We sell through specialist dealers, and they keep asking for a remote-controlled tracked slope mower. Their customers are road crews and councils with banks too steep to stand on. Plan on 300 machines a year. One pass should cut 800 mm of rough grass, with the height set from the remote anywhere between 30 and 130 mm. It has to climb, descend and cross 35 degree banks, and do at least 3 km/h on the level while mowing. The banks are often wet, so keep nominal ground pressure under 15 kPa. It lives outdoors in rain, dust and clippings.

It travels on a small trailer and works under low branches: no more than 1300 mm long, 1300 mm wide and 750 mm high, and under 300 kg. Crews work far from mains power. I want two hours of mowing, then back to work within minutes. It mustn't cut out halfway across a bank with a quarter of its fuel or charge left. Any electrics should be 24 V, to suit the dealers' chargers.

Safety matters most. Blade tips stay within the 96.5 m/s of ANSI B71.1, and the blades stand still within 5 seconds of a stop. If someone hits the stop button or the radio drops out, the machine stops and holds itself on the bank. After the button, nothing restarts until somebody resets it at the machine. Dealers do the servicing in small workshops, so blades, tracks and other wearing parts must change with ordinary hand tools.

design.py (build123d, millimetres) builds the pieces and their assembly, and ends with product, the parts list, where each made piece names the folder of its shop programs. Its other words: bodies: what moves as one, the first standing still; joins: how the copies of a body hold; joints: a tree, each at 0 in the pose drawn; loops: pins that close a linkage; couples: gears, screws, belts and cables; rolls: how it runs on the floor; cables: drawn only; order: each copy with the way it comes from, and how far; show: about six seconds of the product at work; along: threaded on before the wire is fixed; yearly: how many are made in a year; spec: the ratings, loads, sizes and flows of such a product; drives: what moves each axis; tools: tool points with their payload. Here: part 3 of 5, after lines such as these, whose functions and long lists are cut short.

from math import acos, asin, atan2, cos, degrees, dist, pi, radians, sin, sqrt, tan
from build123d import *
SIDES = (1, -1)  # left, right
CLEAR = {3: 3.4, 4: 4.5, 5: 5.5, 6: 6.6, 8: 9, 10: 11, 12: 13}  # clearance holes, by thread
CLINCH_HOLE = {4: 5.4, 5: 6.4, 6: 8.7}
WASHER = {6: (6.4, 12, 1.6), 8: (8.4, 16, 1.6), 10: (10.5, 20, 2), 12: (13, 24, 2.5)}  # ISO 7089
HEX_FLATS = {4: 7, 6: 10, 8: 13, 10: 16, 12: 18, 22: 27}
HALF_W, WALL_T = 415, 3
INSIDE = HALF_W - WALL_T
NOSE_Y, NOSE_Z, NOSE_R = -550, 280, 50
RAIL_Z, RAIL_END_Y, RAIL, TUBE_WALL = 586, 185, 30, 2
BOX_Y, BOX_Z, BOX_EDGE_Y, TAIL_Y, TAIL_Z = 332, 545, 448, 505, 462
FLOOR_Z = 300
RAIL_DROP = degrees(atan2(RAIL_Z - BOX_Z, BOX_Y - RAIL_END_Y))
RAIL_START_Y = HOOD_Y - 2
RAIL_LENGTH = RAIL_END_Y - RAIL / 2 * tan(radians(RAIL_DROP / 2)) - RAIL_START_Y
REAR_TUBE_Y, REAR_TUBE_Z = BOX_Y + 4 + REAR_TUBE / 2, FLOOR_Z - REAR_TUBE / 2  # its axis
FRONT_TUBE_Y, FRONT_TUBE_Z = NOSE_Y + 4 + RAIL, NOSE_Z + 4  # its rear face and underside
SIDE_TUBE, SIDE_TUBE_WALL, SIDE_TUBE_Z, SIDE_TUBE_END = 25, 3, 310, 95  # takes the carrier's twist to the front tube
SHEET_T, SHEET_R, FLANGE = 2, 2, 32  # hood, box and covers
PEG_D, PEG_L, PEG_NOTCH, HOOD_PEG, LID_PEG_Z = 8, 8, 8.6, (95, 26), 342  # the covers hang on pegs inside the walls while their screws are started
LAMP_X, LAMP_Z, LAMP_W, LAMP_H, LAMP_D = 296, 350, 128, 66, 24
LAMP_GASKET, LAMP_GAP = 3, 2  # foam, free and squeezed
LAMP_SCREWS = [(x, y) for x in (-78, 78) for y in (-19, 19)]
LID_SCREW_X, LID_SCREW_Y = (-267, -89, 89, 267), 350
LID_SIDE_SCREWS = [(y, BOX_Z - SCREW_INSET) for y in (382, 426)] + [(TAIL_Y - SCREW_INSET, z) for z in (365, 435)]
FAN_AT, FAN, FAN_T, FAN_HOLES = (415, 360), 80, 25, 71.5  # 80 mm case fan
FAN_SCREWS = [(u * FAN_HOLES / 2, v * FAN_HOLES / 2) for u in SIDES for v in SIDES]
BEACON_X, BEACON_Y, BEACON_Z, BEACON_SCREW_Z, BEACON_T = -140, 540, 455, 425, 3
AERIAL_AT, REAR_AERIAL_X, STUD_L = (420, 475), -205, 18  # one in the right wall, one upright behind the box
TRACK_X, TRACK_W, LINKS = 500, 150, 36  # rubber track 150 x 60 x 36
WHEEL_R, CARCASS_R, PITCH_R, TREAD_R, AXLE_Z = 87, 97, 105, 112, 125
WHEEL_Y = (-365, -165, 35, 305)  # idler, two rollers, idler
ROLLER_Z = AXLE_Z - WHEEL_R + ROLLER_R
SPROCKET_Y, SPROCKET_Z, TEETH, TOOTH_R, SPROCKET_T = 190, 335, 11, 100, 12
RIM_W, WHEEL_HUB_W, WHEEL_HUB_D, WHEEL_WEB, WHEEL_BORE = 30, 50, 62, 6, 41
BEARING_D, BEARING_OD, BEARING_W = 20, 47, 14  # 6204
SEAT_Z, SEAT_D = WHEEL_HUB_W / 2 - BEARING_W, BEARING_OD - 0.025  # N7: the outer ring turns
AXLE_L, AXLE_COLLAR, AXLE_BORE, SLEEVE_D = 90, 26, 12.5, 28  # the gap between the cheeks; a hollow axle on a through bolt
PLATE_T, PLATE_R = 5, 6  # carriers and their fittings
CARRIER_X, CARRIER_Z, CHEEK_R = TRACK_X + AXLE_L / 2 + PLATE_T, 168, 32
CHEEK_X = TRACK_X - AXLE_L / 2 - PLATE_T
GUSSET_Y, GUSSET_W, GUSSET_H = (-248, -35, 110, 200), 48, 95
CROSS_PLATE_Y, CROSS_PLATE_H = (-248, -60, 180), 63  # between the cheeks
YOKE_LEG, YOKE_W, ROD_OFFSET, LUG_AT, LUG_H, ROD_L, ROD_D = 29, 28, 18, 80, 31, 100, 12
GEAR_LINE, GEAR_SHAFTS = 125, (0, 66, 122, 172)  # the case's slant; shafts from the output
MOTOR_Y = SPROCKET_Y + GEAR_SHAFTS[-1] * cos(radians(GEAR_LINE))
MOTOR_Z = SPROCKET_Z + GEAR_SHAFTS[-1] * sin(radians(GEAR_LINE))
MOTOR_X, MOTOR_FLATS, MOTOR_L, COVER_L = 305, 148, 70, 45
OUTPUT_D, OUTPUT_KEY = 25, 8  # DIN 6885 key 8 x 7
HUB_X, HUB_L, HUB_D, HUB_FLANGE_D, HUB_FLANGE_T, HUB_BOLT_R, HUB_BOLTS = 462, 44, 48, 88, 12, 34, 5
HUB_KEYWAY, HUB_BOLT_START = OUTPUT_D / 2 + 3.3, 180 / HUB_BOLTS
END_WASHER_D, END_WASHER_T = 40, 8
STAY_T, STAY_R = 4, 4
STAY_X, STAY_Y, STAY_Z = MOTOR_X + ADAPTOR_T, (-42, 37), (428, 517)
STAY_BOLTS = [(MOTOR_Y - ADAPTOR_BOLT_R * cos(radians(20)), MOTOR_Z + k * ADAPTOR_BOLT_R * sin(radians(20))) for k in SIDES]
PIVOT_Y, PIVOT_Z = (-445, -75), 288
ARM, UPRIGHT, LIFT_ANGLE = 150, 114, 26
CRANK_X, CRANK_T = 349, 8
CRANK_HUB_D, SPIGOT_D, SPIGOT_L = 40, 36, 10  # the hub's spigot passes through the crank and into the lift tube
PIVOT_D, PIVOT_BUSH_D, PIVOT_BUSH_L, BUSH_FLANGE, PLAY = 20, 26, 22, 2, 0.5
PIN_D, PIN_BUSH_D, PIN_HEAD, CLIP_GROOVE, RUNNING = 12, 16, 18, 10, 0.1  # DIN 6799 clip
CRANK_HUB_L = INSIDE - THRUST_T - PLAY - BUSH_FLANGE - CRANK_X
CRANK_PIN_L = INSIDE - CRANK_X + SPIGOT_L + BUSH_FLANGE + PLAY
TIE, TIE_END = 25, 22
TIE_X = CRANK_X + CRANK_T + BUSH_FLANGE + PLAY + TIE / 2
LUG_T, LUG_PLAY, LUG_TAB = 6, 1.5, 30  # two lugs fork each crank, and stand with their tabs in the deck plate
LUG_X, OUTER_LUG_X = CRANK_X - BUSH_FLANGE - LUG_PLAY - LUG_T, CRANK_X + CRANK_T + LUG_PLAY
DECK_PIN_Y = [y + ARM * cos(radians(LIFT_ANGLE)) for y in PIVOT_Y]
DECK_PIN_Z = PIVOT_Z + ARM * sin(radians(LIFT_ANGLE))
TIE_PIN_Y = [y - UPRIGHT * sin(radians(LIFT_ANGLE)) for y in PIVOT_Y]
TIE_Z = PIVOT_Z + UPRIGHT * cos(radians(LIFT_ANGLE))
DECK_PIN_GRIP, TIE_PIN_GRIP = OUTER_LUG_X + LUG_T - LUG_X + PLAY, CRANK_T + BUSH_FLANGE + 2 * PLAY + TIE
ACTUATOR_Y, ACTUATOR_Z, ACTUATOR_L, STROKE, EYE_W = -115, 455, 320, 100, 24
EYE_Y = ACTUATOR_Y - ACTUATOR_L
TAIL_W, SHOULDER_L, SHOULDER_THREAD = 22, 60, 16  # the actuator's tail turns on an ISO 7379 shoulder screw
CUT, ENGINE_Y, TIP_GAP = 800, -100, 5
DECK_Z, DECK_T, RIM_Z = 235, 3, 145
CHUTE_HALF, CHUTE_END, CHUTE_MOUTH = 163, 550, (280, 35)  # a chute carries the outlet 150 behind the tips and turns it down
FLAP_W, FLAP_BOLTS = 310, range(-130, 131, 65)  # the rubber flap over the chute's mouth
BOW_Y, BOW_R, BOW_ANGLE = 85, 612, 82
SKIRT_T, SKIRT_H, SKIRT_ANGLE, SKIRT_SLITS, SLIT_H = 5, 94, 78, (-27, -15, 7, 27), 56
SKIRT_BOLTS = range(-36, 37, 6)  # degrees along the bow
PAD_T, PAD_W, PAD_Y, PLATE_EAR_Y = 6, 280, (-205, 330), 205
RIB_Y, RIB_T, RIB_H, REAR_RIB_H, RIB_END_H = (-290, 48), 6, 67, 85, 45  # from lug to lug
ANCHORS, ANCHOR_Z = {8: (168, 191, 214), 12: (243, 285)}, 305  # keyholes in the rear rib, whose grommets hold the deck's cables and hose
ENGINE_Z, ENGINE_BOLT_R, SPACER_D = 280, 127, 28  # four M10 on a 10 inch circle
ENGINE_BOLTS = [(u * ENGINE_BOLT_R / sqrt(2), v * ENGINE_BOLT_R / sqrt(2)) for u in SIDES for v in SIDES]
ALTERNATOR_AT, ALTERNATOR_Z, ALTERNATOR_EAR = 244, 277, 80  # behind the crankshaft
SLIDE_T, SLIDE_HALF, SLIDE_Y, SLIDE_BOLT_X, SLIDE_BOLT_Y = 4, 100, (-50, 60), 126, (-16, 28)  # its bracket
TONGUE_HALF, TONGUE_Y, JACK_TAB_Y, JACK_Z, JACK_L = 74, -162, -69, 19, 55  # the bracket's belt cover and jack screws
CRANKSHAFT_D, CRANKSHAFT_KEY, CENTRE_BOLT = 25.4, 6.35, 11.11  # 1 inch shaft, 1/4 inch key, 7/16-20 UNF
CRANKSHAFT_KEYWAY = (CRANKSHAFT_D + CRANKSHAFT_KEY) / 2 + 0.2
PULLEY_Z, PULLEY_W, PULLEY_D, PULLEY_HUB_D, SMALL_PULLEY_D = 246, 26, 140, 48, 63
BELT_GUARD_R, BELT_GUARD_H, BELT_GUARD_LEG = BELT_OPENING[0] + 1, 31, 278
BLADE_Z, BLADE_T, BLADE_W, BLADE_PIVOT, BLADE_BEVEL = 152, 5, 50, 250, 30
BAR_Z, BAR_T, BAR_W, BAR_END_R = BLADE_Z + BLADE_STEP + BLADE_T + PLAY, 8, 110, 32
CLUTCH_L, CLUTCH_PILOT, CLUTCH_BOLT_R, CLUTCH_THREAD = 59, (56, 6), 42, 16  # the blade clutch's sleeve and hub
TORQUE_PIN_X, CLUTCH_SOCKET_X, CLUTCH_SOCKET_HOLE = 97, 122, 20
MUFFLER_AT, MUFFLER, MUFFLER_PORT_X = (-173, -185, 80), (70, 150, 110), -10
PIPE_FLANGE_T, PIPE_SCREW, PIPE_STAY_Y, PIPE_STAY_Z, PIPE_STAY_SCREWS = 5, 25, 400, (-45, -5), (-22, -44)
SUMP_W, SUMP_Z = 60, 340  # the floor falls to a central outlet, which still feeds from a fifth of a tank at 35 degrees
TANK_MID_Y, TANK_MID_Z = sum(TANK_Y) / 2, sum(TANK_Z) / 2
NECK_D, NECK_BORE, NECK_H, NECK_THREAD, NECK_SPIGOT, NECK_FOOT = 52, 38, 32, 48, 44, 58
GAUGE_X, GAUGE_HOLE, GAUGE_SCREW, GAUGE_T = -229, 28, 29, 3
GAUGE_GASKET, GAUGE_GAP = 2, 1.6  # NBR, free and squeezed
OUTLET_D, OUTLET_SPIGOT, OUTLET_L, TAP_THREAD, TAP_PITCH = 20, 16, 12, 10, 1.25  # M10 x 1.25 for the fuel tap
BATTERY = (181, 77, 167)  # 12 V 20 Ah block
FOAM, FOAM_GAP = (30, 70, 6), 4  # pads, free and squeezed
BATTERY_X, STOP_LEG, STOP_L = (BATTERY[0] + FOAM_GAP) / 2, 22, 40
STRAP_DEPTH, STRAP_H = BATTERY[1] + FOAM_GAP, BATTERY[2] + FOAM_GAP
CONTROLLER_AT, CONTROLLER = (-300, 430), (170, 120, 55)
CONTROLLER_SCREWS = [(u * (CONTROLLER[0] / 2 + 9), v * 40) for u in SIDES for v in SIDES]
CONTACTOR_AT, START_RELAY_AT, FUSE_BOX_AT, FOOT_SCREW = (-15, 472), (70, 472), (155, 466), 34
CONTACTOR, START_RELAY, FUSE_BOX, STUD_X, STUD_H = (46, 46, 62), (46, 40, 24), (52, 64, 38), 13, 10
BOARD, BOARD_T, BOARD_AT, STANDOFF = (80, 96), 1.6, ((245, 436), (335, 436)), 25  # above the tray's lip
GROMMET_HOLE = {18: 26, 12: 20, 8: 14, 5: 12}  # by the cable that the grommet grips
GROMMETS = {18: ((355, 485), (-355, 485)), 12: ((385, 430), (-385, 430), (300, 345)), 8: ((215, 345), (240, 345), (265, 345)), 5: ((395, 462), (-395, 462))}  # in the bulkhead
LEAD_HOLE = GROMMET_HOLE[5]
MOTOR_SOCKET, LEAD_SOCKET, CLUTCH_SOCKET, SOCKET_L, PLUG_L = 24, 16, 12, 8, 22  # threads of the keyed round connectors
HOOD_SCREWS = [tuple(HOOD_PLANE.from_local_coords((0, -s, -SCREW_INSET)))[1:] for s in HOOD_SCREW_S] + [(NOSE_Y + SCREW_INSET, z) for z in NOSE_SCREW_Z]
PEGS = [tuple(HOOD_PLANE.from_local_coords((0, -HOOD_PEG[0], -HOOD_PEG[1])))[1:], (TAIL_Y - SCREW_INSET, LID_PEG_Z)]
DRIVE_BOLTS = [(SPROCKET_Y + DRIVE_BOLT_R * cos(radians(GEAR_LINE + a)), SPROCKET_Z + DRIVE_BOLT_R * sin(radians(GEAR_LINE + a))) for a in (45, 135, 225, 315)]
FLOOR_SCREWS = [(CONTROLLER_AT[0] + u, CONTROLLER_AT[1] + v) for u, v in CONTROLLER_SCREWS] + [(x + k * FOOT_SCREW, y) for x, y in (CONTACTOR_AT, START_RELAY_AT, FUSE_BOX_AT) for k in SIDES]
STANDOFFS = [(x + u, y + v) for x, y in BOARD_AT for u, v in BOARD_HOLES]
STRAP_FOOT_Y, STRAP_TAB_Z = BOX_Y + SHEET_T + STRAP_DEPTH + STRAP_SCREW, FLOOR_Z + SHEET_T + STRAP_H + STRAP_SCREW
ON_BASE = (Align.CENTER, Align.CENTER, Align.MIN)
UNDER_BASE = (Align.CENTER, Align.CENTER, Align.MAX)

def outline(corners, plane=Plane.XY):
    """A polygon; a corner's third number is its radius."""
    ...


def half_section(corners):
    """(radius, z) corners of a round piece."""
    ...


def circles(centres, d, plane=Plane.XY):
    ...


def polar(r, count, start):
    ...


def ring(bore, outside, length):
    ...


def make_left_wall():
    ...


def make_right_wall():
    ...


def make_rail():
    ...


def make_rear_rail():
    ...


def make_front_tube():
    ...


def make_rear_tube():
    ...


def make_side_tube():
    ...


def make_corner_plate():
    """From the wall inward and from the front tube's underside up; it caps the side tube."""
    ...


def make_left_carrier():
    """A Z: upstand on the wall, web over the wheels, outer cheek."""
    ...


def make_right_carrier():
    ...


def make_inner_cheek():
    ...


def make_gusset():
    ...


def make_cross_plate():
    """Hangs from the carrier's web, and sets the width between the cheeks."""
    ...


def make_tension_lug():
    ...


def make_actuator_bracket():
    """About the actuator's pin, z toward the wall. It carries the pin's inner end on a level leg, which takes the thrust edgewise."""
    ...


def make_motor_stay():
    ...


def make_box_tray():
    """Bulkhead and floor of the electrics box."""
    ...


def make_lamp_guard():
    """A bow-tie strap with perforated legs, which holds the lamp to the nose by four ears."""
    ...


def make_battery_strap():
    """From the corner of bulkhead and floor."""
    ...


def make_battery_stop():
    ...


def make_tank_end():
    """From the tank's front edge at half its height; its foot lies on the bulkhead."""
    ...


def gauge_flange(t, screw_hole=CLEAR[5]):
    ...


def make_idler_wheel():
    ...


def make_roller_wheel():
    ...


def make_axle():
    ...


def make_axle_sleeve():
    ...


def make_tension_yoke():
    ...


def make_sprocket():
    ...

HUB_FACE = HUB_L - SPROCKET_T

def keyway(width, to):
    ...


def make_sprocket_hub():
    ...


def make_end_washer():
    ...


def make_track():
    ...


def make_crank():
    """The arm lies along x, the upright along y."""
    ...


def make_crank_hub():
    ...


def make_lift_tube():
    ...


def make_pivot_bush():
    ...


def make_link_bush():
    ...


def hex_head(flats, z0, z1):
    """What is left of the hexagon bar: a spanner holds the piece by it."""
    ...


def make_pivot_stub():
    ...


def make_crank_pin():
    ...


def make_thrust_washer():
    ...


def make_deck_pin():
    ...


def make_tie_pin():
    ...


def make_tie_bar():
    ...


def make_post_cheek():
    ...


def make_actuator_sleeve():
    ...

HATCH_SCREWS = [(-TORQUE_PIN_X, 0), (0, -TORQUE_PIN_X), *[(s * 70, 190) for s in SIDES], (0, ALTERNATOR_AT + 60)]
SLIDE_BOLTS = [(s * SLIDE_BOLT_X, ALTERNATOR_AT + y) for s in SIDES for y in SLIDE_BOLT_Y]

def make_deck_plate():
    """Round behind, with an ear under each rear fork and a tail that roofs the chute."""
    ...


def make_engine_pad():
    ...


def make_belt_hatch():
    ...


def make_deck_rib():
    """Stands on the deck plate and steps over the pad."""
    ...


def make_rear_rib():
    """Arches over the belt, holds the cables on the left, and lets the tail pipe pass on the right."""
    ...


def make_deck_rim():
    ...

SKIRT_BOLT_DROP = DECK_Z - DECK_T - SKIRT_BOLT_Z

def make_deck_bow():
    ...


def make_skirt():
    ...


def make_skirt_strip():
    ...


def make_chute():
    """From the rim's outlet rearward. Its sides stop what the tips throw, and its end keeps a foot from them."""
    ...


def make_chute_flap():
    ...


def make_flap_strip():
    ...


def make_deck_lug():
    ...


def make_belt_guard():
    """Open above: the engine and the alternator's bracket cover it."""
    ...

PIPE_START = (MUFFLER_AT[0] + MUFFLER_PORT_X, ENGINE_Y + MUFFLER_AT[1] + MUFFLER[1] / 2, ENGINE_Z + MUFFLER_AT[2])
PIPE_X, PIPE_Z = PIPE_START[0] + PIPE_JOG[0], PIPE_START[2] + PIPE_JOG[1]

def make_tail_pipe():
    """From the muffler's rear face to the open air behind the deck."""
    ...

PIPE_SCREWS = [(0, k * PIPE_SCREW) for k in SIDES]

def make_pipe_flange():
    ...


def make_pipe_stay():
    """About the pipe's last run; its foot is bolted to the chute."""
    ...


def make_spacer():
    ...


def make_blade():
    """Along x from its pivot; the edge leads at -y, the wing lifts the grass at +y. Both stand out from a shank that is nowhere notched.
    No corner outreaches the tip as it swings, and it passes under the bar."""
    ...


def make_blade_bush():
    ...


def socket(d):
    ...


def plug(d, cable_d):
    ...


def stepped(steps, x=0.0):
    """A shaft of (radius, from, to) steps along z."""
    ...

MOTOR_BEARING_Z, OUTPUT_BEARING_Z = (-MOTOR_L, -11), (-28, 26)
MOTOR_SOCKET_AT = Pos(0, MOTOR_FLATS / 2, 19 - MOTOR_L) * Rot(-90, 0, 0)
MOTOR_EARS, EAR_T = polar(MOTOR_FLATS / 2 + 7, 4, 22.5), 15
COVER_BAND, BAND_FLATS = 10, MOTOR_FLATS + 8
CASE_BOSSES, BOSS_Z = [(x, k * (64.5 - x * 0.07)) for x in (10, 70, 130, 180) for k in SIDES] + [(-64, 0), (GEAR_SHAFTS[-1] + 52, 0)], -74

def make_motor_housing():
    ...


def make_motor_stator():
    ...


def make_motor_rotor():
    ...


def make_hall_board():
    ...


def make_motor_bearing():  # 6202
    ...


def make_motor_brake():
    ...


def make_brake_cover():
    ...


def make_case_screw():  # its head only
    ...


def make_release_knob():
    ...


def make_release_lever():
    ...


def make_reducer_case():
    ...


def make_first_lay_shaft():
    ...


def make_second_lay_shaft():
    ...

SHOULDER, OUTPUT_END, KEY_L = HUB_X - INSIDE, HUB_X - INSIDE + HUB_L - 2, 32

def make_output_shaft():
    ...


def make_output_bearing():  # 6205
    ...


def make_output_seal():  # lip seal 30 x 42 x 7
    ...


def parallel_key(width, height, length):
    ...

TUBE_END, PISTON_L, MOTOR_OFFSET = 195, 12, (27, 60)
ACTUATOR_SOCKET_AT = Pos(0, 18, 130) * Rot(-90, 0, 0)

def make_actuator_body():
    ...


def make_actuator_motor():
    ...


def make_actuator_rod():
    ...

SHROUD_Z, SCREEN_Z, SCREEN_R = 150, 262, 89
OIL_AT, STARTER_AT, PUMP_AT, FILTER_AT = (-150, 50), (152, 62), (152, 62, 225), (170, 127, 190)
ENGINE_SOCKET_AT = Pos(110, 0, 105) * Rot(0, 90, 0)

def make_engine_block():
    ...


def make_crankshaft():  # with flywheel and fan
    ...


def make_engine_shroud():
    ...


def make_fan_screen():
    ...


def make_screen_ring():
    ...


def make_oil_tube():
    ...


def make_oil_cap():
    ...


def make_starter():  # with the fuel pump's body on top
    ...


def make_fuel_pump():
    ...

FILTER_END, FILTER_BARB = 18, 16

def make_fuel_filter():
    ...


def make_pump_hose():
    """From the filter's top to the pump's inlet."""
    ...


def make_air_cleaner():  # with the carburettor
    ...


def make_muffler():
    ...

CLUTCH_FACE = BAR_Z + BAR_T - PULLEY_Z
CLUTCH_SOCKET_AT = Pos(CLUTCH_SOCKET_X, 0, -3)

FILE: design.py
def make_clutch_field():
    """Coil, brake ring and torque arm, whose slot takes the head of a screw in the deck."""
    with BuildPart() as part:
        add(stepped([(66, -41, -17), (78, -23, -19), (78, -60, -57)]))
        add(stepped([(20.05, -41, -17), (56, -60, -57)]), mode=Mode.SUBTRACT)
        with Locations((0, 0, -57)):
            with PolarLocations(73, 3, 60):
                Cylinder(4.5, 34, align=ON_BASE)
        with BuildSketch(Plane.XY.offset(-23)):
            with Locations((TORQUE_PIN_X, 0)):
                SlotCenterToCenter(2 * (CLUTCH_SOCKET_X - TORQUE_PIN_X), 28)
                SlotCenterToCenter(6, 13.4, mode=Mode.SUBTRACT)
        extrude(amount=4)
        with Locations(CLUTCH_SOCKET_AT):
            Cylinder(CLUTCH_SOCKET / 2 + 1, 16, align=UNDER_BASE)
            add(socket(CLUTCH_SOCKET))
    return part.part


def make_clutch_rotor():
    with BuildPart() as part:
        add(stepped([(20, -CLUTCH_L, 0), (64, -49, -41.5)]))
        Cylinder(CRANKSHAFT_D / 2, CLUTCH_L, align=UNDER_BASE, mode=Mode.SUBTRACT)
        extrude(keyway(CRANKSHAFT_KEY, CRANKSHAFT_KEYWAY), -CLUTCH_L, mode=Mode.SUBTRACT)
    return part.part


def make_clutch_hub():  # with the armature
    pilot_end = CLUTCH_FACE - CLUTCH_PILOT[1]
    with BuildPart() as part:
        add(stepped([(64, -56.5, -49), (54, CLUTCH_FACE, -56.5), (CLUTCH_PILOT[0] / 2, pilot_end, CLUTCH_FACE)]))
        add(stepped([(20, 1 - CLUTCH_L, -49), (END_WASHER_D / 2 + 2, pilot_end, 1 - CLUTCH_L)]), mode=Mode.SUBTRACT)
        with Locations((0, 0, CLUTCH_FACE)):
            with PolarLocations(CLUTCH_BOLT_R, 4, 45):
                Cylinder(5, CLUTCH_THREAD, align=ON_BASE, mode=Mode.SUBTRACT)
    return part.part


# ---- Bought: fittings and electrics
TAP_BARB = (14, 30, -18)  # from and to along x, and its height


def make_fuel_tap():
    """From its seat on the tank's outlet, drawn open."""
    with BuildPart() as part:
        Cylinder(TAP_THREAD / 2, OUTLET_L - 2, align=ON_BASE)
        add(hex_head(17, -8, 0))
        with Locations((0, 0, TAP_BARB[2])):
            Box(2 * TAP_BARB[0], 20, 20)
            with Locations(Rot(0, 90, 0)):
                Cylinder(3.4, TAP_BARB[1], align=ON_BASE)
                Cylinder(2, TAP_BARB[1], align=ON_BASE, mode=Mode.SUBTRACT)
            with Locations((-10, -12, 0)):
                Box(36, 4, 9)
            Cylinder(2, OUTLET_L - TAP_BARB[2], align=ON_BASE, mode=Mode.SUBTRACT)
    return part.part


def make_fuel_cap():
    with BuildPart() as part:
        revolve(half_section([(NECK_THREAD / 2, -12), (32, -12), (33, -6), (31, -4), (33, -2), (33, 5, 3), (9, 10), (9, 12), (0, 12), (0, 0), (NECK_THREAD / 2, 0)]), Axis.Z)
    return part.part


def make_fuel_keys():
    with BuildPart() as part:
        with BuildSketch(Plane.XZ):
            with Locations((0, 7)):
                Rectangle(8, 14)
            with Locations((0, 29)):
                SlotOverall(38, 22, rotation=90)
            with Locations((12, 33)):
                Circle(11)
                Circle(9, mode=Mode.SUBTRACT)
            with Locations((26, 14)):
                SlotOverall(34, 12, rotation=-62)
        extrude(amount=2.5, both=True)
    return part.part


def make_fuel_gauge():
    with BuildPart() as part:
        add(gauge_flange(GAUGE_T))
        add(stepped([(20, 0, GAUGE_T + 3), (GAUGE_HOLE / 2 - 0.5, -10, 0), (2, -140, 0), (12, -125, -100)]))
        add(stepped([(15, GAUGE_T, GAUGE_T + 3)]), mode=Mode.SUBTRACT)
    return part.part


def make_gauge_glass():
    return stepped([(15, 0, 3)])


def make_gauge_gasket():
    return gauge_flange(GAUGE_GASKET)


HOSE_D, HOSE_CLIP_W = 11, 8


def make_hose_clip():
    with BuildPart() as part:
        add(ring(HOSE_D, HOSE_D + 1.6, HOSE_CLIP_W))
        with PolarLocations(HOSE_D / 2 + 3.3, 2, -20, 80):
            Box(6, 0.8, HOSE_CLIP_W, align=ON_BASE)
    return part.part


def make_lamp_lens():
    depth = LAMP_D - LAMP_GAP
    with BuildPart() as part:
        with BuildSketch():
            RectangleRounded(LAMP_W, LAMP_H, 10)
        extrude(amount=depth)
        fillet(part.edges().group_by(Axis.Z)[-1], 5)
        with BuildSketch():
            RectangleRounded(LAMP_W - 6, LAMP_H - 6, 7)
        extrude(amount=depth - 3, mode=Mode.SUBTRACT)
    return part.part


def make_lamp_gasket():
    with BuildPart() as part:
        with BuildSketch():
            RectangleRounded(LAMP_W - 8, LAMP_H - 8, 6)
            RectangleRounded(LAMP_W - 28, LAMP_H - 28, 4, mode=Mode.SUBTRACT)
        extrude(amount=LAMP_GASKET)
    return part.part


def make_lamp_reflector():
    with BuildPart() as part:
        with BuildSketch():
            RectangleRounded(LAMP_W - 6, LAMP_H - 6, 7)
        extrude(amount=11)
        with BuildSketch(Plane.XY.offset(11)):
            for x, height in ((26, 12), (38, 20), (50, 28)):
                with GridLocations(2 * x, 0, 2, 1):
                    RectangleRounded(8, height, 3)
            with GridLocations(16, 48, 7, 2):
                Circle(2)
        extrude(amount=6)
        Cylinder(LEAD_HOLE / 2 - 0.2, 8, align=UNDER_BASE)
    return part.part


PANEL_THREAD, PANEL_BARREL = 22, 14


def make_stop_body():
    return stepped([(27, 0, 5), (PANEL_THREAD / 2, -PANEL_BARREL, 0), (10, -43, -PANEL_BARREL)])


def make_panel_nut():
    return nut(PANEL_THREAD, 5)


def make_stop_head():
    with BuildPart() as part:
        revolve(half_section([(0, 0), (21, 0), (21, 17, 3), (0, 19)]), Axis.Z)
    return part.part


def make_charge_socket():
    return stepped([(14, 0, 4), (12, 4, 10), (PANEL_THREAD / 2, -PANEL_BARREL, 0), (9, -30, -PANEL_BARREL)])


def make_key_switch():
    return stepped([(15, 0, 6), (PANEL_THREAD / 2, -PANEL_BARREL, 0), (10, -36, -PANEL_BARREL)])


def make_switch_key():
    with BuildPart() as part:
        extrude(outline([(-4, 0), (4, 0), (4, 6), (11, 9, 3), (11, 26, 6), (-11, 26, 6), (-11, 9, 3), (-4, 6)], Plane.XZ), 1.5, both=True)
    return part.part


def make_tie_mount():
    with BuildPart() as part:
        with BuildSketch():
            RectangleRounded(19, 19, 3)
        extrude(amount=2)
        Box(10, 10, 5, align=ON_BASE)
        with Locations((0, 0, 2)):
            Box(5, 10, 1.5, align=ON_BASE, mode=Mode.SUBTRACT)
    return part.part


def make_fan():
    with BuildPart() as part:
        with BuildSketch():
            RectangleRounded(FAN, FAN, 4)
            Circle(FAN / 2 - 2, mode=Mode.SUBTRACT)
            Circle(16)
            with PolarLocations(27, 7):
                Rectangle(28, 3, rotation=20)
            with Locations(*FAN_SCREWS):
                Circle(CLEAR[4] / 2, mode=Mode.SUBTRACT)
        extrude(amount=FAN_T)
    return part.part


FAN_GUARD_T = 5


def make_fan_guard():
    with BuildPart() as part:
        with BuildSketch():
            RectangleRounded(FAN + 4, FAN + 4, 4)
            with GridLocations(32, 6, 2, 11):
                Rectangle(29, 3.5, mode=Mode.SUBTRACT)
            with Locations(*FAN_SCREWS):
                Circle(CLEAR[4] / 2, mode=Mode.SUBTRACT)
        extrude(amount=FAN_GUARD_T)
    return part.part


def make_beacon_base():
    return stepped([(28, 0, 20), (6, -STUD_L, 0)])


def make_aerial():
    with BuildPart() as part:
        revolve(half_section([(0, -STUD_L), (6, -STUD_L), (6, 0), (20, 0), (19, 10, 4), (0, 10)]), Axis.Z)
    return part.part


def make_beacon_dome():
    with BuildPart() as part:
        revolve(half_section([(27, 0), (26, 48, 12), (0, 52), (0, 49), (23.5, 45.5, 10), (24.5, 0)]), Axis.Z)
    return part.part


BATTERY_POST = (76, -20, BATTERY[2] + 8)


def make_battery():
    with BuildPart() as part:
        Box(*BATTERY, align=ON_BASE)
        fillet(part.edges().filter_by(Axis.X), 3)
        with Locations(*[(s * BATTERY_POST[0], BATTERY_POST[1], BATTERY[2]) for s in SIDES]):
            Cylinder(6, BATTERY_POST[2] - BATTERY[2], align=ON_BASE)
    return part.part


def make_foam_pad():
    with BuildPart() as part:
        Box(*FOAM, align=ON_BASE)
    return part.part


FOOT_T = 3


def make_controller():
    length, width, height = CONTROLLER
    with BuildPart() as part:
        Box(*CONTROLLER, align=ON_BASE)
        fillet(part.edges().filter_by(Axis.Z), 8)
        Box(length + 32, width - 24, FOOT_T, align=ON_BASE)
        with Locations((0, 12 - width / 2, height)):  # terminal strip
            Box(length - 24, 16, 12, align=ON_BASE)
        with Locations((-35, 18, height)):  # fan guard
            Box(62, 62, 4, align=ON_BASE)
            for r in (27, 19, 11):
                add(ring(2 * r - 9, 2 * r, 4), mode=Mode.SUBTRACT)
        extrude(circles(CONTROLLER_SCREWS, CLEAR[5]), FOOT_T, mode=Mode.SUBTRACT)
    return part.part


def make_receiver():
    with BuildPart() as part:
        Box(30, 52, 15, align=ON_BASE)
        fillet(part.edges().filter_by(Axis.Z), 3)
    return part.part


def footed(width, depth, height):
    """A switchgear case with two feet and two studs on top."""
    with BuildPart() as part:
        Box(width, depth, height, align=ON_BASE)
        fillet(part.edges().filter_by(Axis.Z), 8)
        Box(2 * FOOT_SCREW + 14, 20, FOOT_T, align=ON_BASE)
        with Locations(*[(s * STUD_X, 0, height) for s in SIDES]):
            Cylinder(4, STUD_H, align=ON_BASE)
        extrude(circles([(s * FOOT_SCREW, 0) for s in SIDES], CLEAR[5]), FOOT_T, mode=Mode.SUBTRACT)
    return part.part


def make_contactor():
    return footed(*CONTACTOR)


def make_start_relay():
    return footed(*START_RELAY)


def make_fuse_box():
    return footed(*FUSE_BOX)


def grommet(d, t=SHEET_T):
    r = GROMMET_HOLE[d] / 2
    return stepped([(r + 3, -2, 0), (r, 0, t), (r + 1, t, t + 2)]) - stepped([(d / 2, -2, t + 2)])


def make_cable_tie():
    low, t = RAIL_Z - RAIL - 15, 1.2
    loop = lambda g: outline([(INSIDE - RAIL - g, low - g, 10 + g), (HALF_W + g, low - g, 5 + g), (HALF_W + g, RAIL_Z + g, g), (INSIDE - RAIL - g, RAIL_Z + g, 3 + g)], Plane.XZ)
    with BuildPart() as part:
        extrude(loop(t), 2.4, both=True)
        extrude(loop(0), 2.4, both=True, mode=Mode.SUBTRACT)
    return part.part


def make_loose_tie():
    wall = -HALF_W
    loop = lambda g: outline([(wall - g, 531 - g, 1 + g), (wall + 72 + g, 531 - g, 25 + g), (wall + 72 + g, RAIL_Z + 8 + g, 28 + g), (wall - g, RAIL_Z + 20 + g, 16 + g)], Plane.XZ)
    with BuildPart() as part:
        extrude(loop(1.5), 3, both=True)
        extrude(loop(0), 3, both=True, mode=Mode.SUBTRACT)
    return part.part


# ---- Bought: fasteners, to their standards
def hexagon(flats, height):
    with BuildPart() as part:
        with BuildSketch():
            RegularPolygon(flats / 2, 6, major_radius=False)
        extrude(amount=height)
        revolve(half_section([(0, 0), (flats / 2, 0), (flats * 0.58, flats * 0.06), (flats * 0.58, height - flats * 0.06), (flats / 2, height), (0, height)]), Axis.Z, mode=Mode.INTERSECT)
    return part.part


def hex_bolt(d, length):
    with BuildPart() as part:
        add(hexagon(HEX_FLATS.get(d, 15.9), {6: 4, 8: 5.3, 10: 6.4, 12: 7.5}.get(d, 7)))
        Cylinder(d / 2, length, align=UNDER_BASE)
    return part.part


def socket_screw(d, length, head, socket):
    """head: (radius, z) corners from the bearing face up."""
    with BuildPart() as part:
        revolve(half_section([(0, -length), (d / 2, -length), (d / 2, 0), *head, (0, head[-1][1])]), Axis.Z)
        with BuildSketch(Plane.XY.offset(head[-1][1])):
            RegularPolygon(socket / 2, 6, major_radius=False)
        extrude(amount=-head[-1][1] * 0.6, mode=Mode.SUBTRACT)
    return part.part


def make_shoulder_screw():
    with BuildPart() as part:
        add(socket_screw(PIN_D - 0.03, SHOULDER_L, [(9, 0), (9, 8), (8, 9)], 6))
        add(stepped([(5, -SHOULDER_L - SHOULDER_THREAD, -SHOULDER_L)]))
    return part.part


def button_screw(d, length):
    r, h, socket = {3: (2.85, 1.65, 2), 4: (3.8, 2.2, 2.5), 5: (4.75, 2.75, 3), 6: (5.25, 3.3, 4)}[d]
    return socket_screw(d, length, [(r, 0), (r, 0.15 * h), (0.85 * r, 0.55 * h), (0.5 * r, h)], socket)


def nut(d, height, collar=0.0):
    with BuildPart() as part:
        add(hexagon(HEX_FLATS[d], height))
        if collar:
            Cylinder(HEX_FLATS[d] * 0.44, height + collar, align=ON_BASE)
        Cylinder(d / 2, height + collar, align=ON_BASE, mode=Mode.SUBTRACT)
    return part.part


def clinch_nut(d):
    outside, height = {5: (8.7, 2), 6: (11, 4)}[d]
    return stepped([(CLINCH_HOLE[d] / 2, -0.9, 0), (outside / 2, 0, height)]) - stepped([(d / 2, -0.9, height)])


def make_e_clip():
    with BuildPart() as part:
        add(ring(CLIP_GROOVE, 20, 1.2))
        extrude(outline([(0, -4.2), (11, -4.2), (11, 4.2), (0, 4.2)]), 1.2, mode=Mode.SUBTRACT)
    return part.part


# ---- Places
def facing(x, y, z, way):
    """z along way times the machine's x, y up."""
    return Location(Plane((x, y, z), (0, way, 0), (way, 0, 0)))


def out(s, x, y, z):
    return facing(s * x, y, z, s)


def inward(s, x, y, z):
    return facing(s * x, y, z, -s)


def plate_at(s, x, t, y, z):
    """For a plate that lies from x to x + t out from the middle, x rearward and y up on both sides."""
    return facing(x if s > 0 else -x - t, y, z, 1)


def up(z):
    return Pos(0, 0, z)


FLIP, FORWARD, REARWARD = Rot(180, 0, 0), Rot(90, 0, 0), Rot(-90, 0, 0)

FLOOR_TOP, BULKHEAD_BACK = FLOOR_Z + SHEET_T, BOX_Y + SHEET_T
IDLERS = [out(s, TRACK_X, y, AXLE_Z) for s in SIDES for y in (WHEEL_Y[0], WHEEL_Y[-1])]
ROLLERS = [out(s, TRACK_X, y, ROLLER_Z) for s in SIDES for y in WHEEL_Y[1:-1]]
WHEELS = IDLERS + ROLLERS
WHEEL_SIDES = [wheel * turn for wheel in WHEELS for turn in (Location(), FLIP)]
CHEEK_OUT = AXLE_L / 2 + PLATE_T
TENSIONERS = [Location(Plane((s * TRACK_X + k * CHEEK_OUT, y, AXLE_Z), (0, way, 0), (k, 0, 0))) for s in SIDES for y, way in ((WHEEL_Y[0], 1), (WHEEL_Y[-1], -1)) for k in (s, -s)]
RODS = [place * Location(Plane((0, 0, ROD_OFFSET), (0, 1, 0), (1, 0, 0))) for place in TENSIONERS]
ROLLER_ENDS = [facing(s * TRACK_X + k * CHEEK_OUT, y, ROLLER_Z, k) for s in SIDES for y in WHEEL_Y[1:-1] for k in (s, -s)]
REDUCERS = [Location(Plane((s * INSIDE, SPROCKET_Y, SPROCKET_Z), (0, cos(radians(GEAR_LINE)), sin(radians(GEAR_LINE))), (s, 0, 0))) for s in SIDES]
MOTORS = [out(s, MOTOR_X, MOTOR_Y, MOTOR_Z) * Rot(0, 0, s * 45) for s in SIDES]
HUBS = [place * up(SHOULDER) for place in REDUCERS]
RELEASES = [inward(1, MOTOR_X - MOTOR_L - COVER_L, MOTOR_Y + 68, MOTOR_Z) * Rot(0, 0, 90),  # the left one points rearward
            inward(-1, MOTOR_X - MOTOR_L - COVER_L, MOTOR_Y - 30, MOTOR_Z + 68)]
CASE_SCREWS = [[motor * Pos(x, y) for x, y in MOTOR_EARS] + [motor * Rot(0, 0, a) * Pos(BAND_FLATS / 2, 0, -MOTOR_L - COVER_BAND / 2) * Rot(0, 90, 0) for a in range(45, 360, 90)]
               + [reducer * Pos(x, y, BOSS_Z) * FLIP for x, y in CASE_BOSSES] for motor, reducer in zip(MOTORS, REDUCERS)]
CRANKS = [(s, y) for y in PIVOT_Y for s in SIDES]
DECK_PINS = [(s, y) for y in DECK_PIN_Y for s in SIDES]
TIE_PINS = [(s, y) for y in TIE_PIN_Y for s in SIDES]
TIE_PIN_AT = [out(s, CRANK_X - PLAY, y, TIE_Z) for s, y in TIE_PINS] + [out(s, TIE_X - TIE_PIN_GRIP / 2, EYE_Y, ACTUATOR_Z) for s in SIDES]
DECK_PIN_AT = [out(s, LUG_X, y, DECK_PIN_Z) for s, y in DECK_PINS]
PIVOT_ENDS = [out(s, HALF_W + PLATE_T * (y == PIVOT_Y[1]), y, PIVOT_Z) for s, y in CRANKS]
ACTUATOR_RODS = [Pos(s * TIE_X, ACTUATOR_Y, ACTUATOR_Z) * FORWARD for s in SIDES]
ACTUATORS = [ACTUATOR_RODS[0] * Rot(0, 0, 90), ACTUATOR_RODS[1]]  # the left one's motor lies inboard
ENGINE, ALTERNATOR, SPINDLE = Pos(0, ENGINE_Y, ENGINE_Z), Pos(0, ENGINE_Y + ALTERNATOR_AT, ALTERNATOR_Z), Pos(0, ENGINE_Y, 0)
MOUNTS = [(x, ENGINE_Y + y) for x, y in ENGINE_BOLTS]
CLUTCH, SLIDE, PIPE = SPINDLE * up(PULLEY_Z), Pos(0, ENGINE_Y + ALTERNATOR_AT, DECK_Z + PAD_T), Pos(*PIPE_START)
JACKS = [SLIDE * Pos(s * SLIDE_BOLT_X, JACK_TAB_Y + SLIDE_T, JACK_Z) * REARWARD for s in SIDES]
SLIDE_FIXINGS = [SPINDLE * Pos(x, y, DECK_Z + PAD_T + SLIDE_T) for x, y in SLIDE_BOLTS]
ANCHOR_PLACES = {d: [Pos(x, RIB_Y[1] - RIB_T / 2, ANCHOR_Z) * REARWARD for x in row] for d, row in ANCHORS.items()}
MOTOR_PLUGS = [place * MOTOR_SOCKET_AT for place in MOTORS]
LEAD_PLUGS = [place * ACTUATOR_SOCKET_AT for place in ACTUATORS] + [ENGINE * ENGINE_SOCKET_AT]
DECK_UNDER = DECK_Z - DECK_T
BOW = Pos(0, BOW_Y, DECK_UNDER)
FLAP = Location(Plane((0, ENGINE_Y + CHUTE_END, DECK_UNDER), (-1, 0, 0), (0, 1, 0)))
SKIRT_FIXINGS = [BOW * Rot(0, 0, a) * Pos(0, -BOW_R, -SKIRT_BOLT_DROP) * FORWARD for a in SKIRT_BOLTS] + [FLAP * Pos(x, -SKIRT_BOLT_DROP) for x in FLAP_BOLTS]
BLADES = [SPINDLE * Rot(0, 0, a) * Pos(BLADE_PIVOT, 0, BLADE_Z) for a in (0, 180)]
BAR_TOP, CLUTCH_END = BAR_Z + BAR_T - BLADE_Z, PULLEY_Z - CLUTCH_L
LAMPS = [Pos(s * LAMP_X, NOSE_Y, LAMP_Z) * FORWARD for s in SIDES]
LAMP_FIXINGS = [lamp * Pos(x, y) for lamp in LAMPS for x, y in LAMP_SCREWS]
SIDE_SCREWS = [(s, y, z) for row in (HOOD_SCREWS, LID_SIDE_SCREWS) for s in SIDES for y, z in row]
NECK, GAUGE = Pos(0, TANK_MID_Y, BOX_Z), Pos(GAUGE_X, TANK_MID_Y, BOX_Z)
FAN_PLACE, VENT_PLACE = (out(s, HALF_W, *FAN_AT) for s in SIDES)
BEACON, REAR_AERIAL = (Pos(x, BEACON_Y, BEACON_Z) for x in (BEACON_X, REAR_AERIAL_X))
BEACON_FIXINGS = [Pos(BEACON_X + k * 18, TAIL_Y, BEACON_SCREW_Z) * REARWARD for k in SIDES]
STRAP_FIXINGS = [Pos(s * BATTERY_X, BULKHEAD_BACK, STRAP_TAB_Z) * REARWARD for s in SIDES] + [Pos(s * BATTERY_X, STRAP_FOOT_Y, FLOOR_TOP) for s in SIDES]
STRAPS = [Pos(s * BATTERY_X, BULKHEAD_BACK, FLOOR_TOP) for s in SIDES]
FOAM_PADS = [strap * place for strap in STRAPS for place in (Pos(0, BATTERY[1] / 2, STRAP_H) * FLIP, Pos(0, STRAP_DEPTH, STRAP_H / 2) * FORWARD)]
FOAM_PADS.append(facing(FOAM_GAP / 2, BULKHEAD_BACK + BATTERY[1] / 2, FLOOR_TOP + BATTERY[2] / 2, -1))
GROMMET_PLACES = {d: [Pos(x, BOX_Y, z) * REARWARD for x, z in centres] for d, centres in GROMMETS.items()}
OUTLET, TAP = Pos(0, TANK_MID_Y, SUMP_Z) * FLIP, Pos(0, TANK_MID_Y, SUMP_Z - OUTLET_L)
PUMP, FILTER = ENGINE * Pos(*PUMP_AT) * Rot(0, 90, 0), ENGINE * Pos(*FILTER_AT)
HOSE_ENDS = [TAP * Pos(TAP_BARB[0], 0, TAP_BARB[2]) * Rot(0, 90, 0), FILTER * up(-FILTER_END) * FLIP]
TRAY_NUTS = [Pos(x, LID_SCREW_Y, BOX_Z - 2 * SHEET_T) * FLIP for x in LID_SCREW_X] + [place * up(-SHEET_T) * FLIP for place in STRAP_FIXINGS]

if __name__ == "__main__":
    rail, rear_rail, cheek, gusset, lug, bracket = make_rail(), make_rear_rail(), make_inner_cheek(), make_gusset(), make_tension_lug(), make_actuator_bracket()
    idler, roller, axle, sleeve, yoke, track = make_idler_wheel(), make_roller_wheel(), make_axle(), make_axle_sleeve(), make_tension_yoke(), make_track()
    inner_ring, outer_ring = ring(BEARING_D, 28.6, BEARING_W), ring(29.2, BEARING_OD, BEARING_W)
    housing, stator, rotor, motor_bearing, brake, brake_cover = make_motor_housing(), make_motor_stator(), make_motor_rotor(), make_motor_bearing(), make_motor_brake(), make_brake_cover()
    case, first_lay, second_lay, output, output_bearing = make_reducer_case(), make_first_lay_shaft(), make_second_lay_shaft(), make_output_shaft(), make_output_bearing()
    hub, sprocket, end_washer, hub_key = make_sprocket_hub(), make_sprocket(), make_end_washer(), parallel_key(OUTPUT_KEY, 7, KEY_L)
    crank, crank_hub, pivot_bush, link_bush, stub, crank_pin = make_crank(), make_crank_hub(), make_pivot_bush(), make_link_bush(), make_pivot_stub(), make_crank_pin()
    tie_bar, post_cheek, tie_pin, deck_pin, clip, deck_lug = make_tie_bar(), make_post_cheek(), make_tie_pin(), make_deck_pin(), make_e_clip(), make_deck_lug()
    actuator, actuator_motor, actuator_rod, actuator_sleeve = make_actuator_body(), make_actuator_motor(), make_actuator_rod(), make_actuator_sleeve()
    spacer, blade, blade_bush, tank_end, strap, battery = make_spacer(), make_blade(), make_blade_bush(), make_tank_end(), make_battery_strap(), make_battery()
    guard, lens, reflector, lamp_gasket, cable_tie = make_lamp_guard(), make_lamp_lens(), make_lamp_reflector(), make_lamp_gasket(), make_cable_tie()
    side_tube, corner_plate, cross_plate, foam_pad, hose_clip = make_side_tube(), make_corner_plate(), make_cross_plate(), make_foam_pad(), make_hose_clip()
    release_knob, release_lever, case_screw, fan_guard, aerial, tie_mount = make_release_knob(), make_release_lever(), make_case_screw(), make_fan_guard(), make_aerial(), make_tie_mount()
    motor_plug, lead_plug, peg = plug(MOTOR_SOCKET, 18), plug(LEAD_SOCKET, 12), stepped([(PEG_D / 2, 0, PEG_L)])
    cable_anchor, hose_anchor = (grommet(d, RIB_T) for d in ANCHORS)
    motor_grommet, harness_grommet, starter_grommet, lead_grommet = (grommet(d) for d in GROMMETS)
    battery_stop, panel_nut, hall_board, output_seal, thrust_washer = make_battery_stop(), make_panel_nut(), make_hall_board(), make_output_seal(), make_thrust_washer()
    washer6, washer8, washer10, washer12 = (ring(*sizes) for sizes in WASHER.values())
    m6x10, m6x12, m6x16, m6x25, m8x12, m8x20, jack_screw, m10x20, m10x30, m10x70, m12x25, m12x120, m12x130 = (
        hex_bolt(*size) for size in ((6, 10), (6, 12), (6, 16), (6, 25), (8, 12), (8, 20), (8, JACK_L), (10, 20), (10, 30), (10, 70), (12, 25), (12, 120), (12, 130)))
    button3, short_button4, button4, button5, long_button5, button6 = (button_screw(*size) for size in ((3, 8), (4, 16), (4, 40), (5, 10), (5, 12), (6, 12)))
    nut8, nut12, lock4, lock6, lock10, lock12 = nut(8, 6.8), nut(12, 10.8), nut(4, 3.2, 1.8), nut(6, 5.2, 1.8), nut(10, 8.4, 3), nut(12, 10.8, 3.6)
    clinch5, clinch6 = clinch_nut(5), clinch_nut(6)
    rod, standoff, pivot_screw = stepped([(ROD_D / 2, -ROD_L, 0)]), ring(3, 4.2, STANDOFF), make_shoulder_screw()
    assembly = Compound(children=[
        plate_at(1, INSIDE, WALL_T, 0, 0) * make_left_wall(),  # Left wall-1
        plate_at(-1, INSIDE, WALL_T, 0, 0) * make_right_wall(),  # Right wall-1
        *[Pos(s * (INSIDE - RAIL / 2), RAIL_START_Y, RAIL_Z - RAIL / 2) * Rot(0, 0, 90) * rail for s in SIDES],  # Rail
        *[Pos(s * (INSIDE - RAIL / 2), RAIL_START_Y + RAIL_LENGTH, RAIL_Z - RAIL / 2) * Rot(0, 0, 90) * Rot(0, RAIL_DROP, 0) * rear_rail for s in SIDES],  # Rear rail
        Pos(-INSIDE, FRONT_TUBE_Y - RAIL / 2, FRONT_TUBE_Z + RAIL / 2) * make_front_tube(),  # Front tube-1
        *[Location(Plane((s * INSIDE, FRONT_TUBE_Y + PLATE_T / 2, FRONT_TUBE_Z), (-s, 0, 0), (0, s, 0))) * corner_plate for s in SIDES],  # Corner plate
        *[Pos(s * (INSIDE - SIDE_TUBE / 2), FRONT_TUBE_Y + PLATE_T, SIDE_TUBE_Z + SIDE_TUBE / 2) * Rot(0, 0, 90) * side_tube for s in SIDES],  # Side tube
        Pos(-INSIDE, REAR_TUBE_Y, REAR_TUBE_Z) * make_rear_tube(),  # Rear tube-1
        make_box_tray(),  # Box tray-1
        make_left_carrier(),  # Left carrier-1
        make_right_carrier(),  # Right carrier-1
        *[plate_at(s, CHEEK_X, PLATE_T, 0, 0) * cheek for s in SIDES],  # Inner cheek
        *[Location(Plane((s * (HALF_W + PLATE_T), y, CARRIER_Z), (s, 0, 0), (0, -s, 0))) * gusset for s in SIDES for y in GUSSET_Y],  # Gusset
        *[Pos(s * TRACK_X, y, CARRIER_Z - PLATE_T) * FORWARD * cross_plate for s in SIDES for y in CROSS_PLATE_Y],  # Cross plate
        *[place * Pos(0, -ROD_OFFSET, LUG_AT) * lug for place in RODS],  # Tension lug
        *[out(s, TIE_X, ACTUATOR_Y, ACTUATOR_Z) * bracket for s in SIDES],  # Actuator bracket
        make_motor_stay(),  # Motor stay-1
        *[inward(s, INSIDE, *at) * peg for s in SIDES for at in PEGS],  # Cover peg
        *[Pos(s * (BATTERY_X + BATTERY[0] / 2), BULKHEAD_BACK + 4 + STOP_L / 2, FLOOR_TOP) * Rot(0, 0, 90 - 90 * s) * battery_stop for s in SIDES],  # Battery stop
        *[place * clinch6 for place in TRAY_NUTS],  # Tray nut
        *[Pos(x, y, FLOOR_Z) * FLIP * clinch5 for x, y in FLOOR_SCREWS],  # Floor nut
        *[Pos(x, y, FLOOR_Z) * standoff for x, y in STANDOFFS],  # Standoff
        *[place * idler for place in IDLERS],  # Idler wheel
        *[place * roller for place in ROLLERS],  # Roller wheel
        *[place * axle for place in WHEELS],  # Axle
        *[place * up(SEAT_Z) * inner_ring for place in WHEEL_SIDES],  # Bearing inner ring
        *[place * up(SEAT_Z) * outer_ring for place in WHEEL_SIDES],  # Bearing outer ring
        *[place * up(WHEEL_HUB_W / 2) * sleeve for place in WHEEL_SIDES],  # Axle sleeve
        *[place * yoke for place in TENSIONERS],  # Tension yoke
        *[place * up(YOKE_LEG - PLATE_T + ROD_L) * rod for place in RODS],  # Tension rod
        *[place * up(LUG_AT) * FLIP * nut12 for place in RODS],  # Tension nut
        *[place * up(LUG_AT + PLATE_T) * nut12 for place in RODS],  # Jam nut
        *[place * up(PLATE_T) * washer12 for place in TENSIONERS],  # Idler washer
        *[place * up(PLATE_T + WASHER[12][2]) * m12x130 for place in TENSIONERS[::2]],  # Idler bolt
        *[place * up(PLATE_T + WASHER[12][2]) * lock12 for place in TENSIONERS[1::2]],  # Idler nut
        *[place * washer12 for place in ROLLER_ENDS],  # Roller washer
        *[place * up(WASHER[12][2]) * m12x120 for place in ROLLER_ENDS[::2]],  # Roller bolt
        *[place * up(WASHER[12][2]) * lock12 for place in ROLLER_ENDS[1::2]],  # Roller nut
        *[Pos(s * TRACK_X, 0, 0) * track for s in SIDES],  # Track
        *[place * housing for place in MOTORS],  # Motor housing
        *[place * up(-55) * stator for place in MOTORS],  # Motor stator
        *[place * rotor for place in MOTORS],  # Motor rotor
        *[place * up(11 - MOTOR_L) * hall_board for place in MOTORS],  # Hall board
        *[place * up(z) * motor_bearing for place in MOTORS for z in MOTOR_BEARING_Z],  # Motor bearing
        *[place * up(-MOTOR_L) * brake for place in MOTORS],  # Motor brake
        *[place * up(-MOTOR_L) * brake_cover for place in MOTORS],  # Brake cover
        *[place * release_knob for place in RELEASES],  # Release knob
        *[place * release_lever for place in RELEASES],  # Release lever
        *[place * case_screw for row in CASE_SCREWS for place in row],  # Case screw
        *[place * motor_plug for place in MOTOR_PLUGS],  # Motor plug
        *[place * case for place in REDUCERS],  # Reducer case
        *[place * Pos(GEAR_SHAFTS[2], 0) * first_lay for place in REDUCERS],  # First lay shaft
        *[place * Pos(GEAR_SHAFTS[1], 0) * second_lay for place in REDUCERS],  # Second lay shaft
        *[place * output for place in REDUCERS],  # Output shaft
        *[place * up(z) * output_bearing for place in REDUCERS for z in OUTPUT_BEARING_Z],  # Output bearing
        *[place * up(41) * output_seal for place in REDUCERS],  # Output seal
        *[out(s, HALF_W + PLATE_T, y, z) * m10x20 for s in SIDES for y, z in DRIVE_BOLTS],  # Drive bolt
        *[out(1, STAY_X + STAY_T, y, z) * m6x10 for y, z in STAY_BOLTS],  # Stay bolt
        *[place * Pos(OUTPUT_D / 2 - 4, 0, 5) * hub_key for place in HUBS],  # Hub key
        *[place * hub for place in HUBS],  # Sprocket hub
        *[place * up(HUB_FACE) * sprocket for place in HUBS],  # Sprocket
        *[place * Pos(x, y, HUB_L) * m8x20 for place in HUBS for x, y in polar(HUB_BOLT_R, HUB_BOLTS, HUB_BOLT_START)],  # Sprocket bolt
        *[place * up(HUB_L) * end_washer for place in HUBS],  # End washer
        *[place * up(HUB_L + END_WASHER_T) * m10x30 for place in HUBS],  # End bolt
        *[plate_at(s, CRANK_X, CRANK_T, y, PIVOT_Z) * Rot(0, 0, LIFT_ANGLE) * crank for s, y in CRANKS],  # Crank
        *[out(s, CRANK_X, y, PIVOT_Z) * crank_hub for s, y in CRANKS],  # Crank hub
        facing(-CRANK_X, PIVOT_Y[0], PIVOT_Z, 1) * make_lift_tube(),  # Lift tube-1
        *[inward(s, CRANK_X + CRANK_HUB_L, y, PIVOT_Z) * pivot_bush for s, y in CRANKS],  # Pivot bush
        *[out(s, CRANK_X - SPIGOT_L, y, PIVOT_Z) * pivot_bush for s, y in CRANKS[2:]],  # Pivot bush
        *[out(s, CRANK_X, y, DECK_PIN_Z) * link_bush for s, y in DECK_PINS],  # Link bush
        *[inward(s, CRANK_X + CRANK_T, y, TIE_Z) * link_bush for s, y in TIE_PINS],  # Link bush
        *[inward(s, INSIDE, y, PIVOT_Z) * stub for s, y in CRANKS[:2]],  # Pivot stub
        *[out(s, INSIDE - CRANK_PIN_L, y, PIVOT_Z) * crank_pin for s, y in CRANKS[2:]],  # Crank pin
        *[inward(s, INSIDE, y, PIVOT_Z) * thrust_washer for s, y in CRANKS[2:]],  # Thrust washer
        *[place * washer12 for place in PIVOT_ENDS],  # Pivot washer
        *[place * up(WASHER[12][2]) * m12x25 for place in PIVOT_ENDS],  # Pivot bolt
        *[Pos(s * TIE_X, TIE_PIN_Y[0] - TIE_END, TIE_Z) * Rot(0, 0, 90) * tie_bar for s in SIDES],  # Tie bar
        *[plate_at(s, x, PLATE_T, EYE_Y, ACTUATOR_Z) * post_cheek for s in SIDES for x in (TIE_X - TIE / 2 - PLATE_T, TIE_X + TIE / 2)],  # Post cheek
        *[place * tie_pin for place in TIE_PIN_AT],  # Tie pin
        *[place * up(TIE_PIN_GRIP) * clip for place in TIE_PIN_AT],  # Tie clip
        *[place * deck_pin for place in DECK_PIN_AT],  # Deck pin
        *[place * up(DECK_PIN_GRIP) * clip for place in DECK_PIN_AT],  # Deck clip
        *[place * actuator for place in ACTUATORS],  # Actuator body
        *[place * Pos(MOTOR_OFFSET[0], 28, MOTOR_OFFSET[1]) * REARWARD * actuator_motor for place in ACTUATORS],  # Actuator motor
        *[place * actuator_rod for place in ACTUATOR_RODS],  # Actuator rod
        *[inward(s, INSIDE, ACTUATOR_Y, ACTUATOR_Z) * actuator_sleeve for s in SIDES],  # Actuator sleeve
        *[out(s, HALF_W, ACTUATOR_Y, ACTUATOR_Z) * pivot_screw for s in SIDES],  # Actuator screw
        *[inward(s, HALF_W - SHOULDER_L, ACTUATOR_Y, ACTUATOR_Z) * lock10 for s in SIDES],  # Actuator nut
        *[place * lead_plug for place in LEAD_PLUGS],  # Lead plug
        SPINDLE * up(DECK_UNDER) * make_deck_plate(),  # Deck plate-1
        SPINDLE * up(DECK_UNDER) * make_deck_rim(),  # Deck rim-1
        BOW * make_deck_bow(),  # Deck bow-1
        SPINDLE * up(DECK_UNDER) * make_chute(),  # Chute-1
        SPINDLE * up(DECK_Z) * make_engine_pad(),  # Engine pad-1
        SPINDLE * up(DECK_Z + PAD_T + BELT_GUARD_H) * make_belt_guard(),  # Belt guard-1
        Pos(0, RIB_Y[0], DECK_Z) * FORWARD * make_deck_rib(),  # Deck rib-1
        Pos(0, RIB_Y[1], DECK_Z) * FORWARD * make_rear_rib(),  # Rear rib-1
        *[place * cable_anchor for place in ANCHOR_PLACES[8]],  # Cable anchor
        *[place * hose_anchor for place in ANCHOR_PLACES[12]],  # Hose anchor
        SPINDLE * up(DECK_UNDER - SHEET_T) * make_belt_hatch(),  # Belt hatch-1
        *[SPINDLE * Pos(x, y, DECK_UNDER - SHEET_T) * FLIP * m6x12 for x, y in HATCH_SCREWS],  # Hatch bolt
        SPINDLE * Pos(TORQUE_PIN_X, 0, DECK_UNDER - SHEET_T) * FLIP * socket_screw(8, 12, [(6.5, 0), (6.5, 7.2), (5.8, 8)], 6),  # Torque screw-1
        *[plate_at(s, x, LUG_T, y, DECK_PIN_Z) * deck_lug for x in (LUG_X, OUTER_LUG_X) for s, y in DECK_PINS],  # Deck lug
        BOW * make_skirt(),  # Skirt-1
        BOW * make_skirt_strip(),  # Skirt strip-1
        FLAP * make_chute_flap(),  # Chute flap-1
        FLAP * up(SKIRT_T) * make_flap_strip(),  # Flap strip-1
        *[place * up(SKIRT_T + DECK_T) * washer6 for place in SKIRT_FIXINGS],  # Skirt washer
        *[place * up(SKIRT_T + DECK_T + WASHER[6][2]) * m6x25 for place in SKIRT_FIXINGS],  # Skirt bolt
        *[place * up(-DECK_T) * FLIP * lock6 for place in SKIRT_FIXINGS],  # Skirt nut
        *[Pos(x, y, DECK_Z + PAD_T) * spacer for x, y in MOUNTS],  # Spacer
        *[Pos(x, y, DECK_UNDER) * FLIP * washer10 for x, y in MOUNTS],  # Mount washer
        *[Pos(x, y, DECK_UNDER - WASHER[10][2]) * FLIP * m10x70 for x, y in MOUNTS],  # Mount bolt
        ENGINE * make_engine_block(),  # Engine block-1
        ENGINE * make_crankshaft(),  # Crankshaft-1
        ENGINE * make_engine_shroud(),  # Engine shroud-1
        ENGINE * up(SCREEN_Z) * make_fan_screen(),  # Fan screen-1
        ENGINE * up(SCREEN_Z) * make_screen_ring(),  # Screen ring-1
        ENGINE * Pos(*OIL_AT, 60) * make_oil_tube(),  # Oil tube-1
        ENGINE * Pos(*OIL_AT, 225) * make_oil_cap(),  # Oil cap-1
        ENGINE * Pos(*STARTER_AT, 85) * make_starter(),  # Starter-1
        PUMP * make_fuel_pump(),  # Fuel pump-1
        FILTER * make_fuel_filter(),  # Fuel filter-1
        ENGINE * make_pump_hose(),  # Pump hose-1
        ENGINE * Pos(171, -180, 120) * make_air_cleaner(),  # Air cleaner-1
        ENGINE * Pos(*MUFFLER_AT) * make_muffler(),  # Muffler-1
        PIPE * make_tail_pipe(),  # Tail pipe-1
        PIPE * REARWARD * make_pipe_flange(),  # Pipe flange-1
        Pos(PIPE_X, PIPE_STAY_Y, PIPE_Z) * make_pipe_stay(),  # Pipe stay-1
        *[PIPE * REARWARD * Pos(x, y, PIPE_FLANGE_T) * m6x16 for x, y in PIPE_SCREWS],  # Pipe bolt
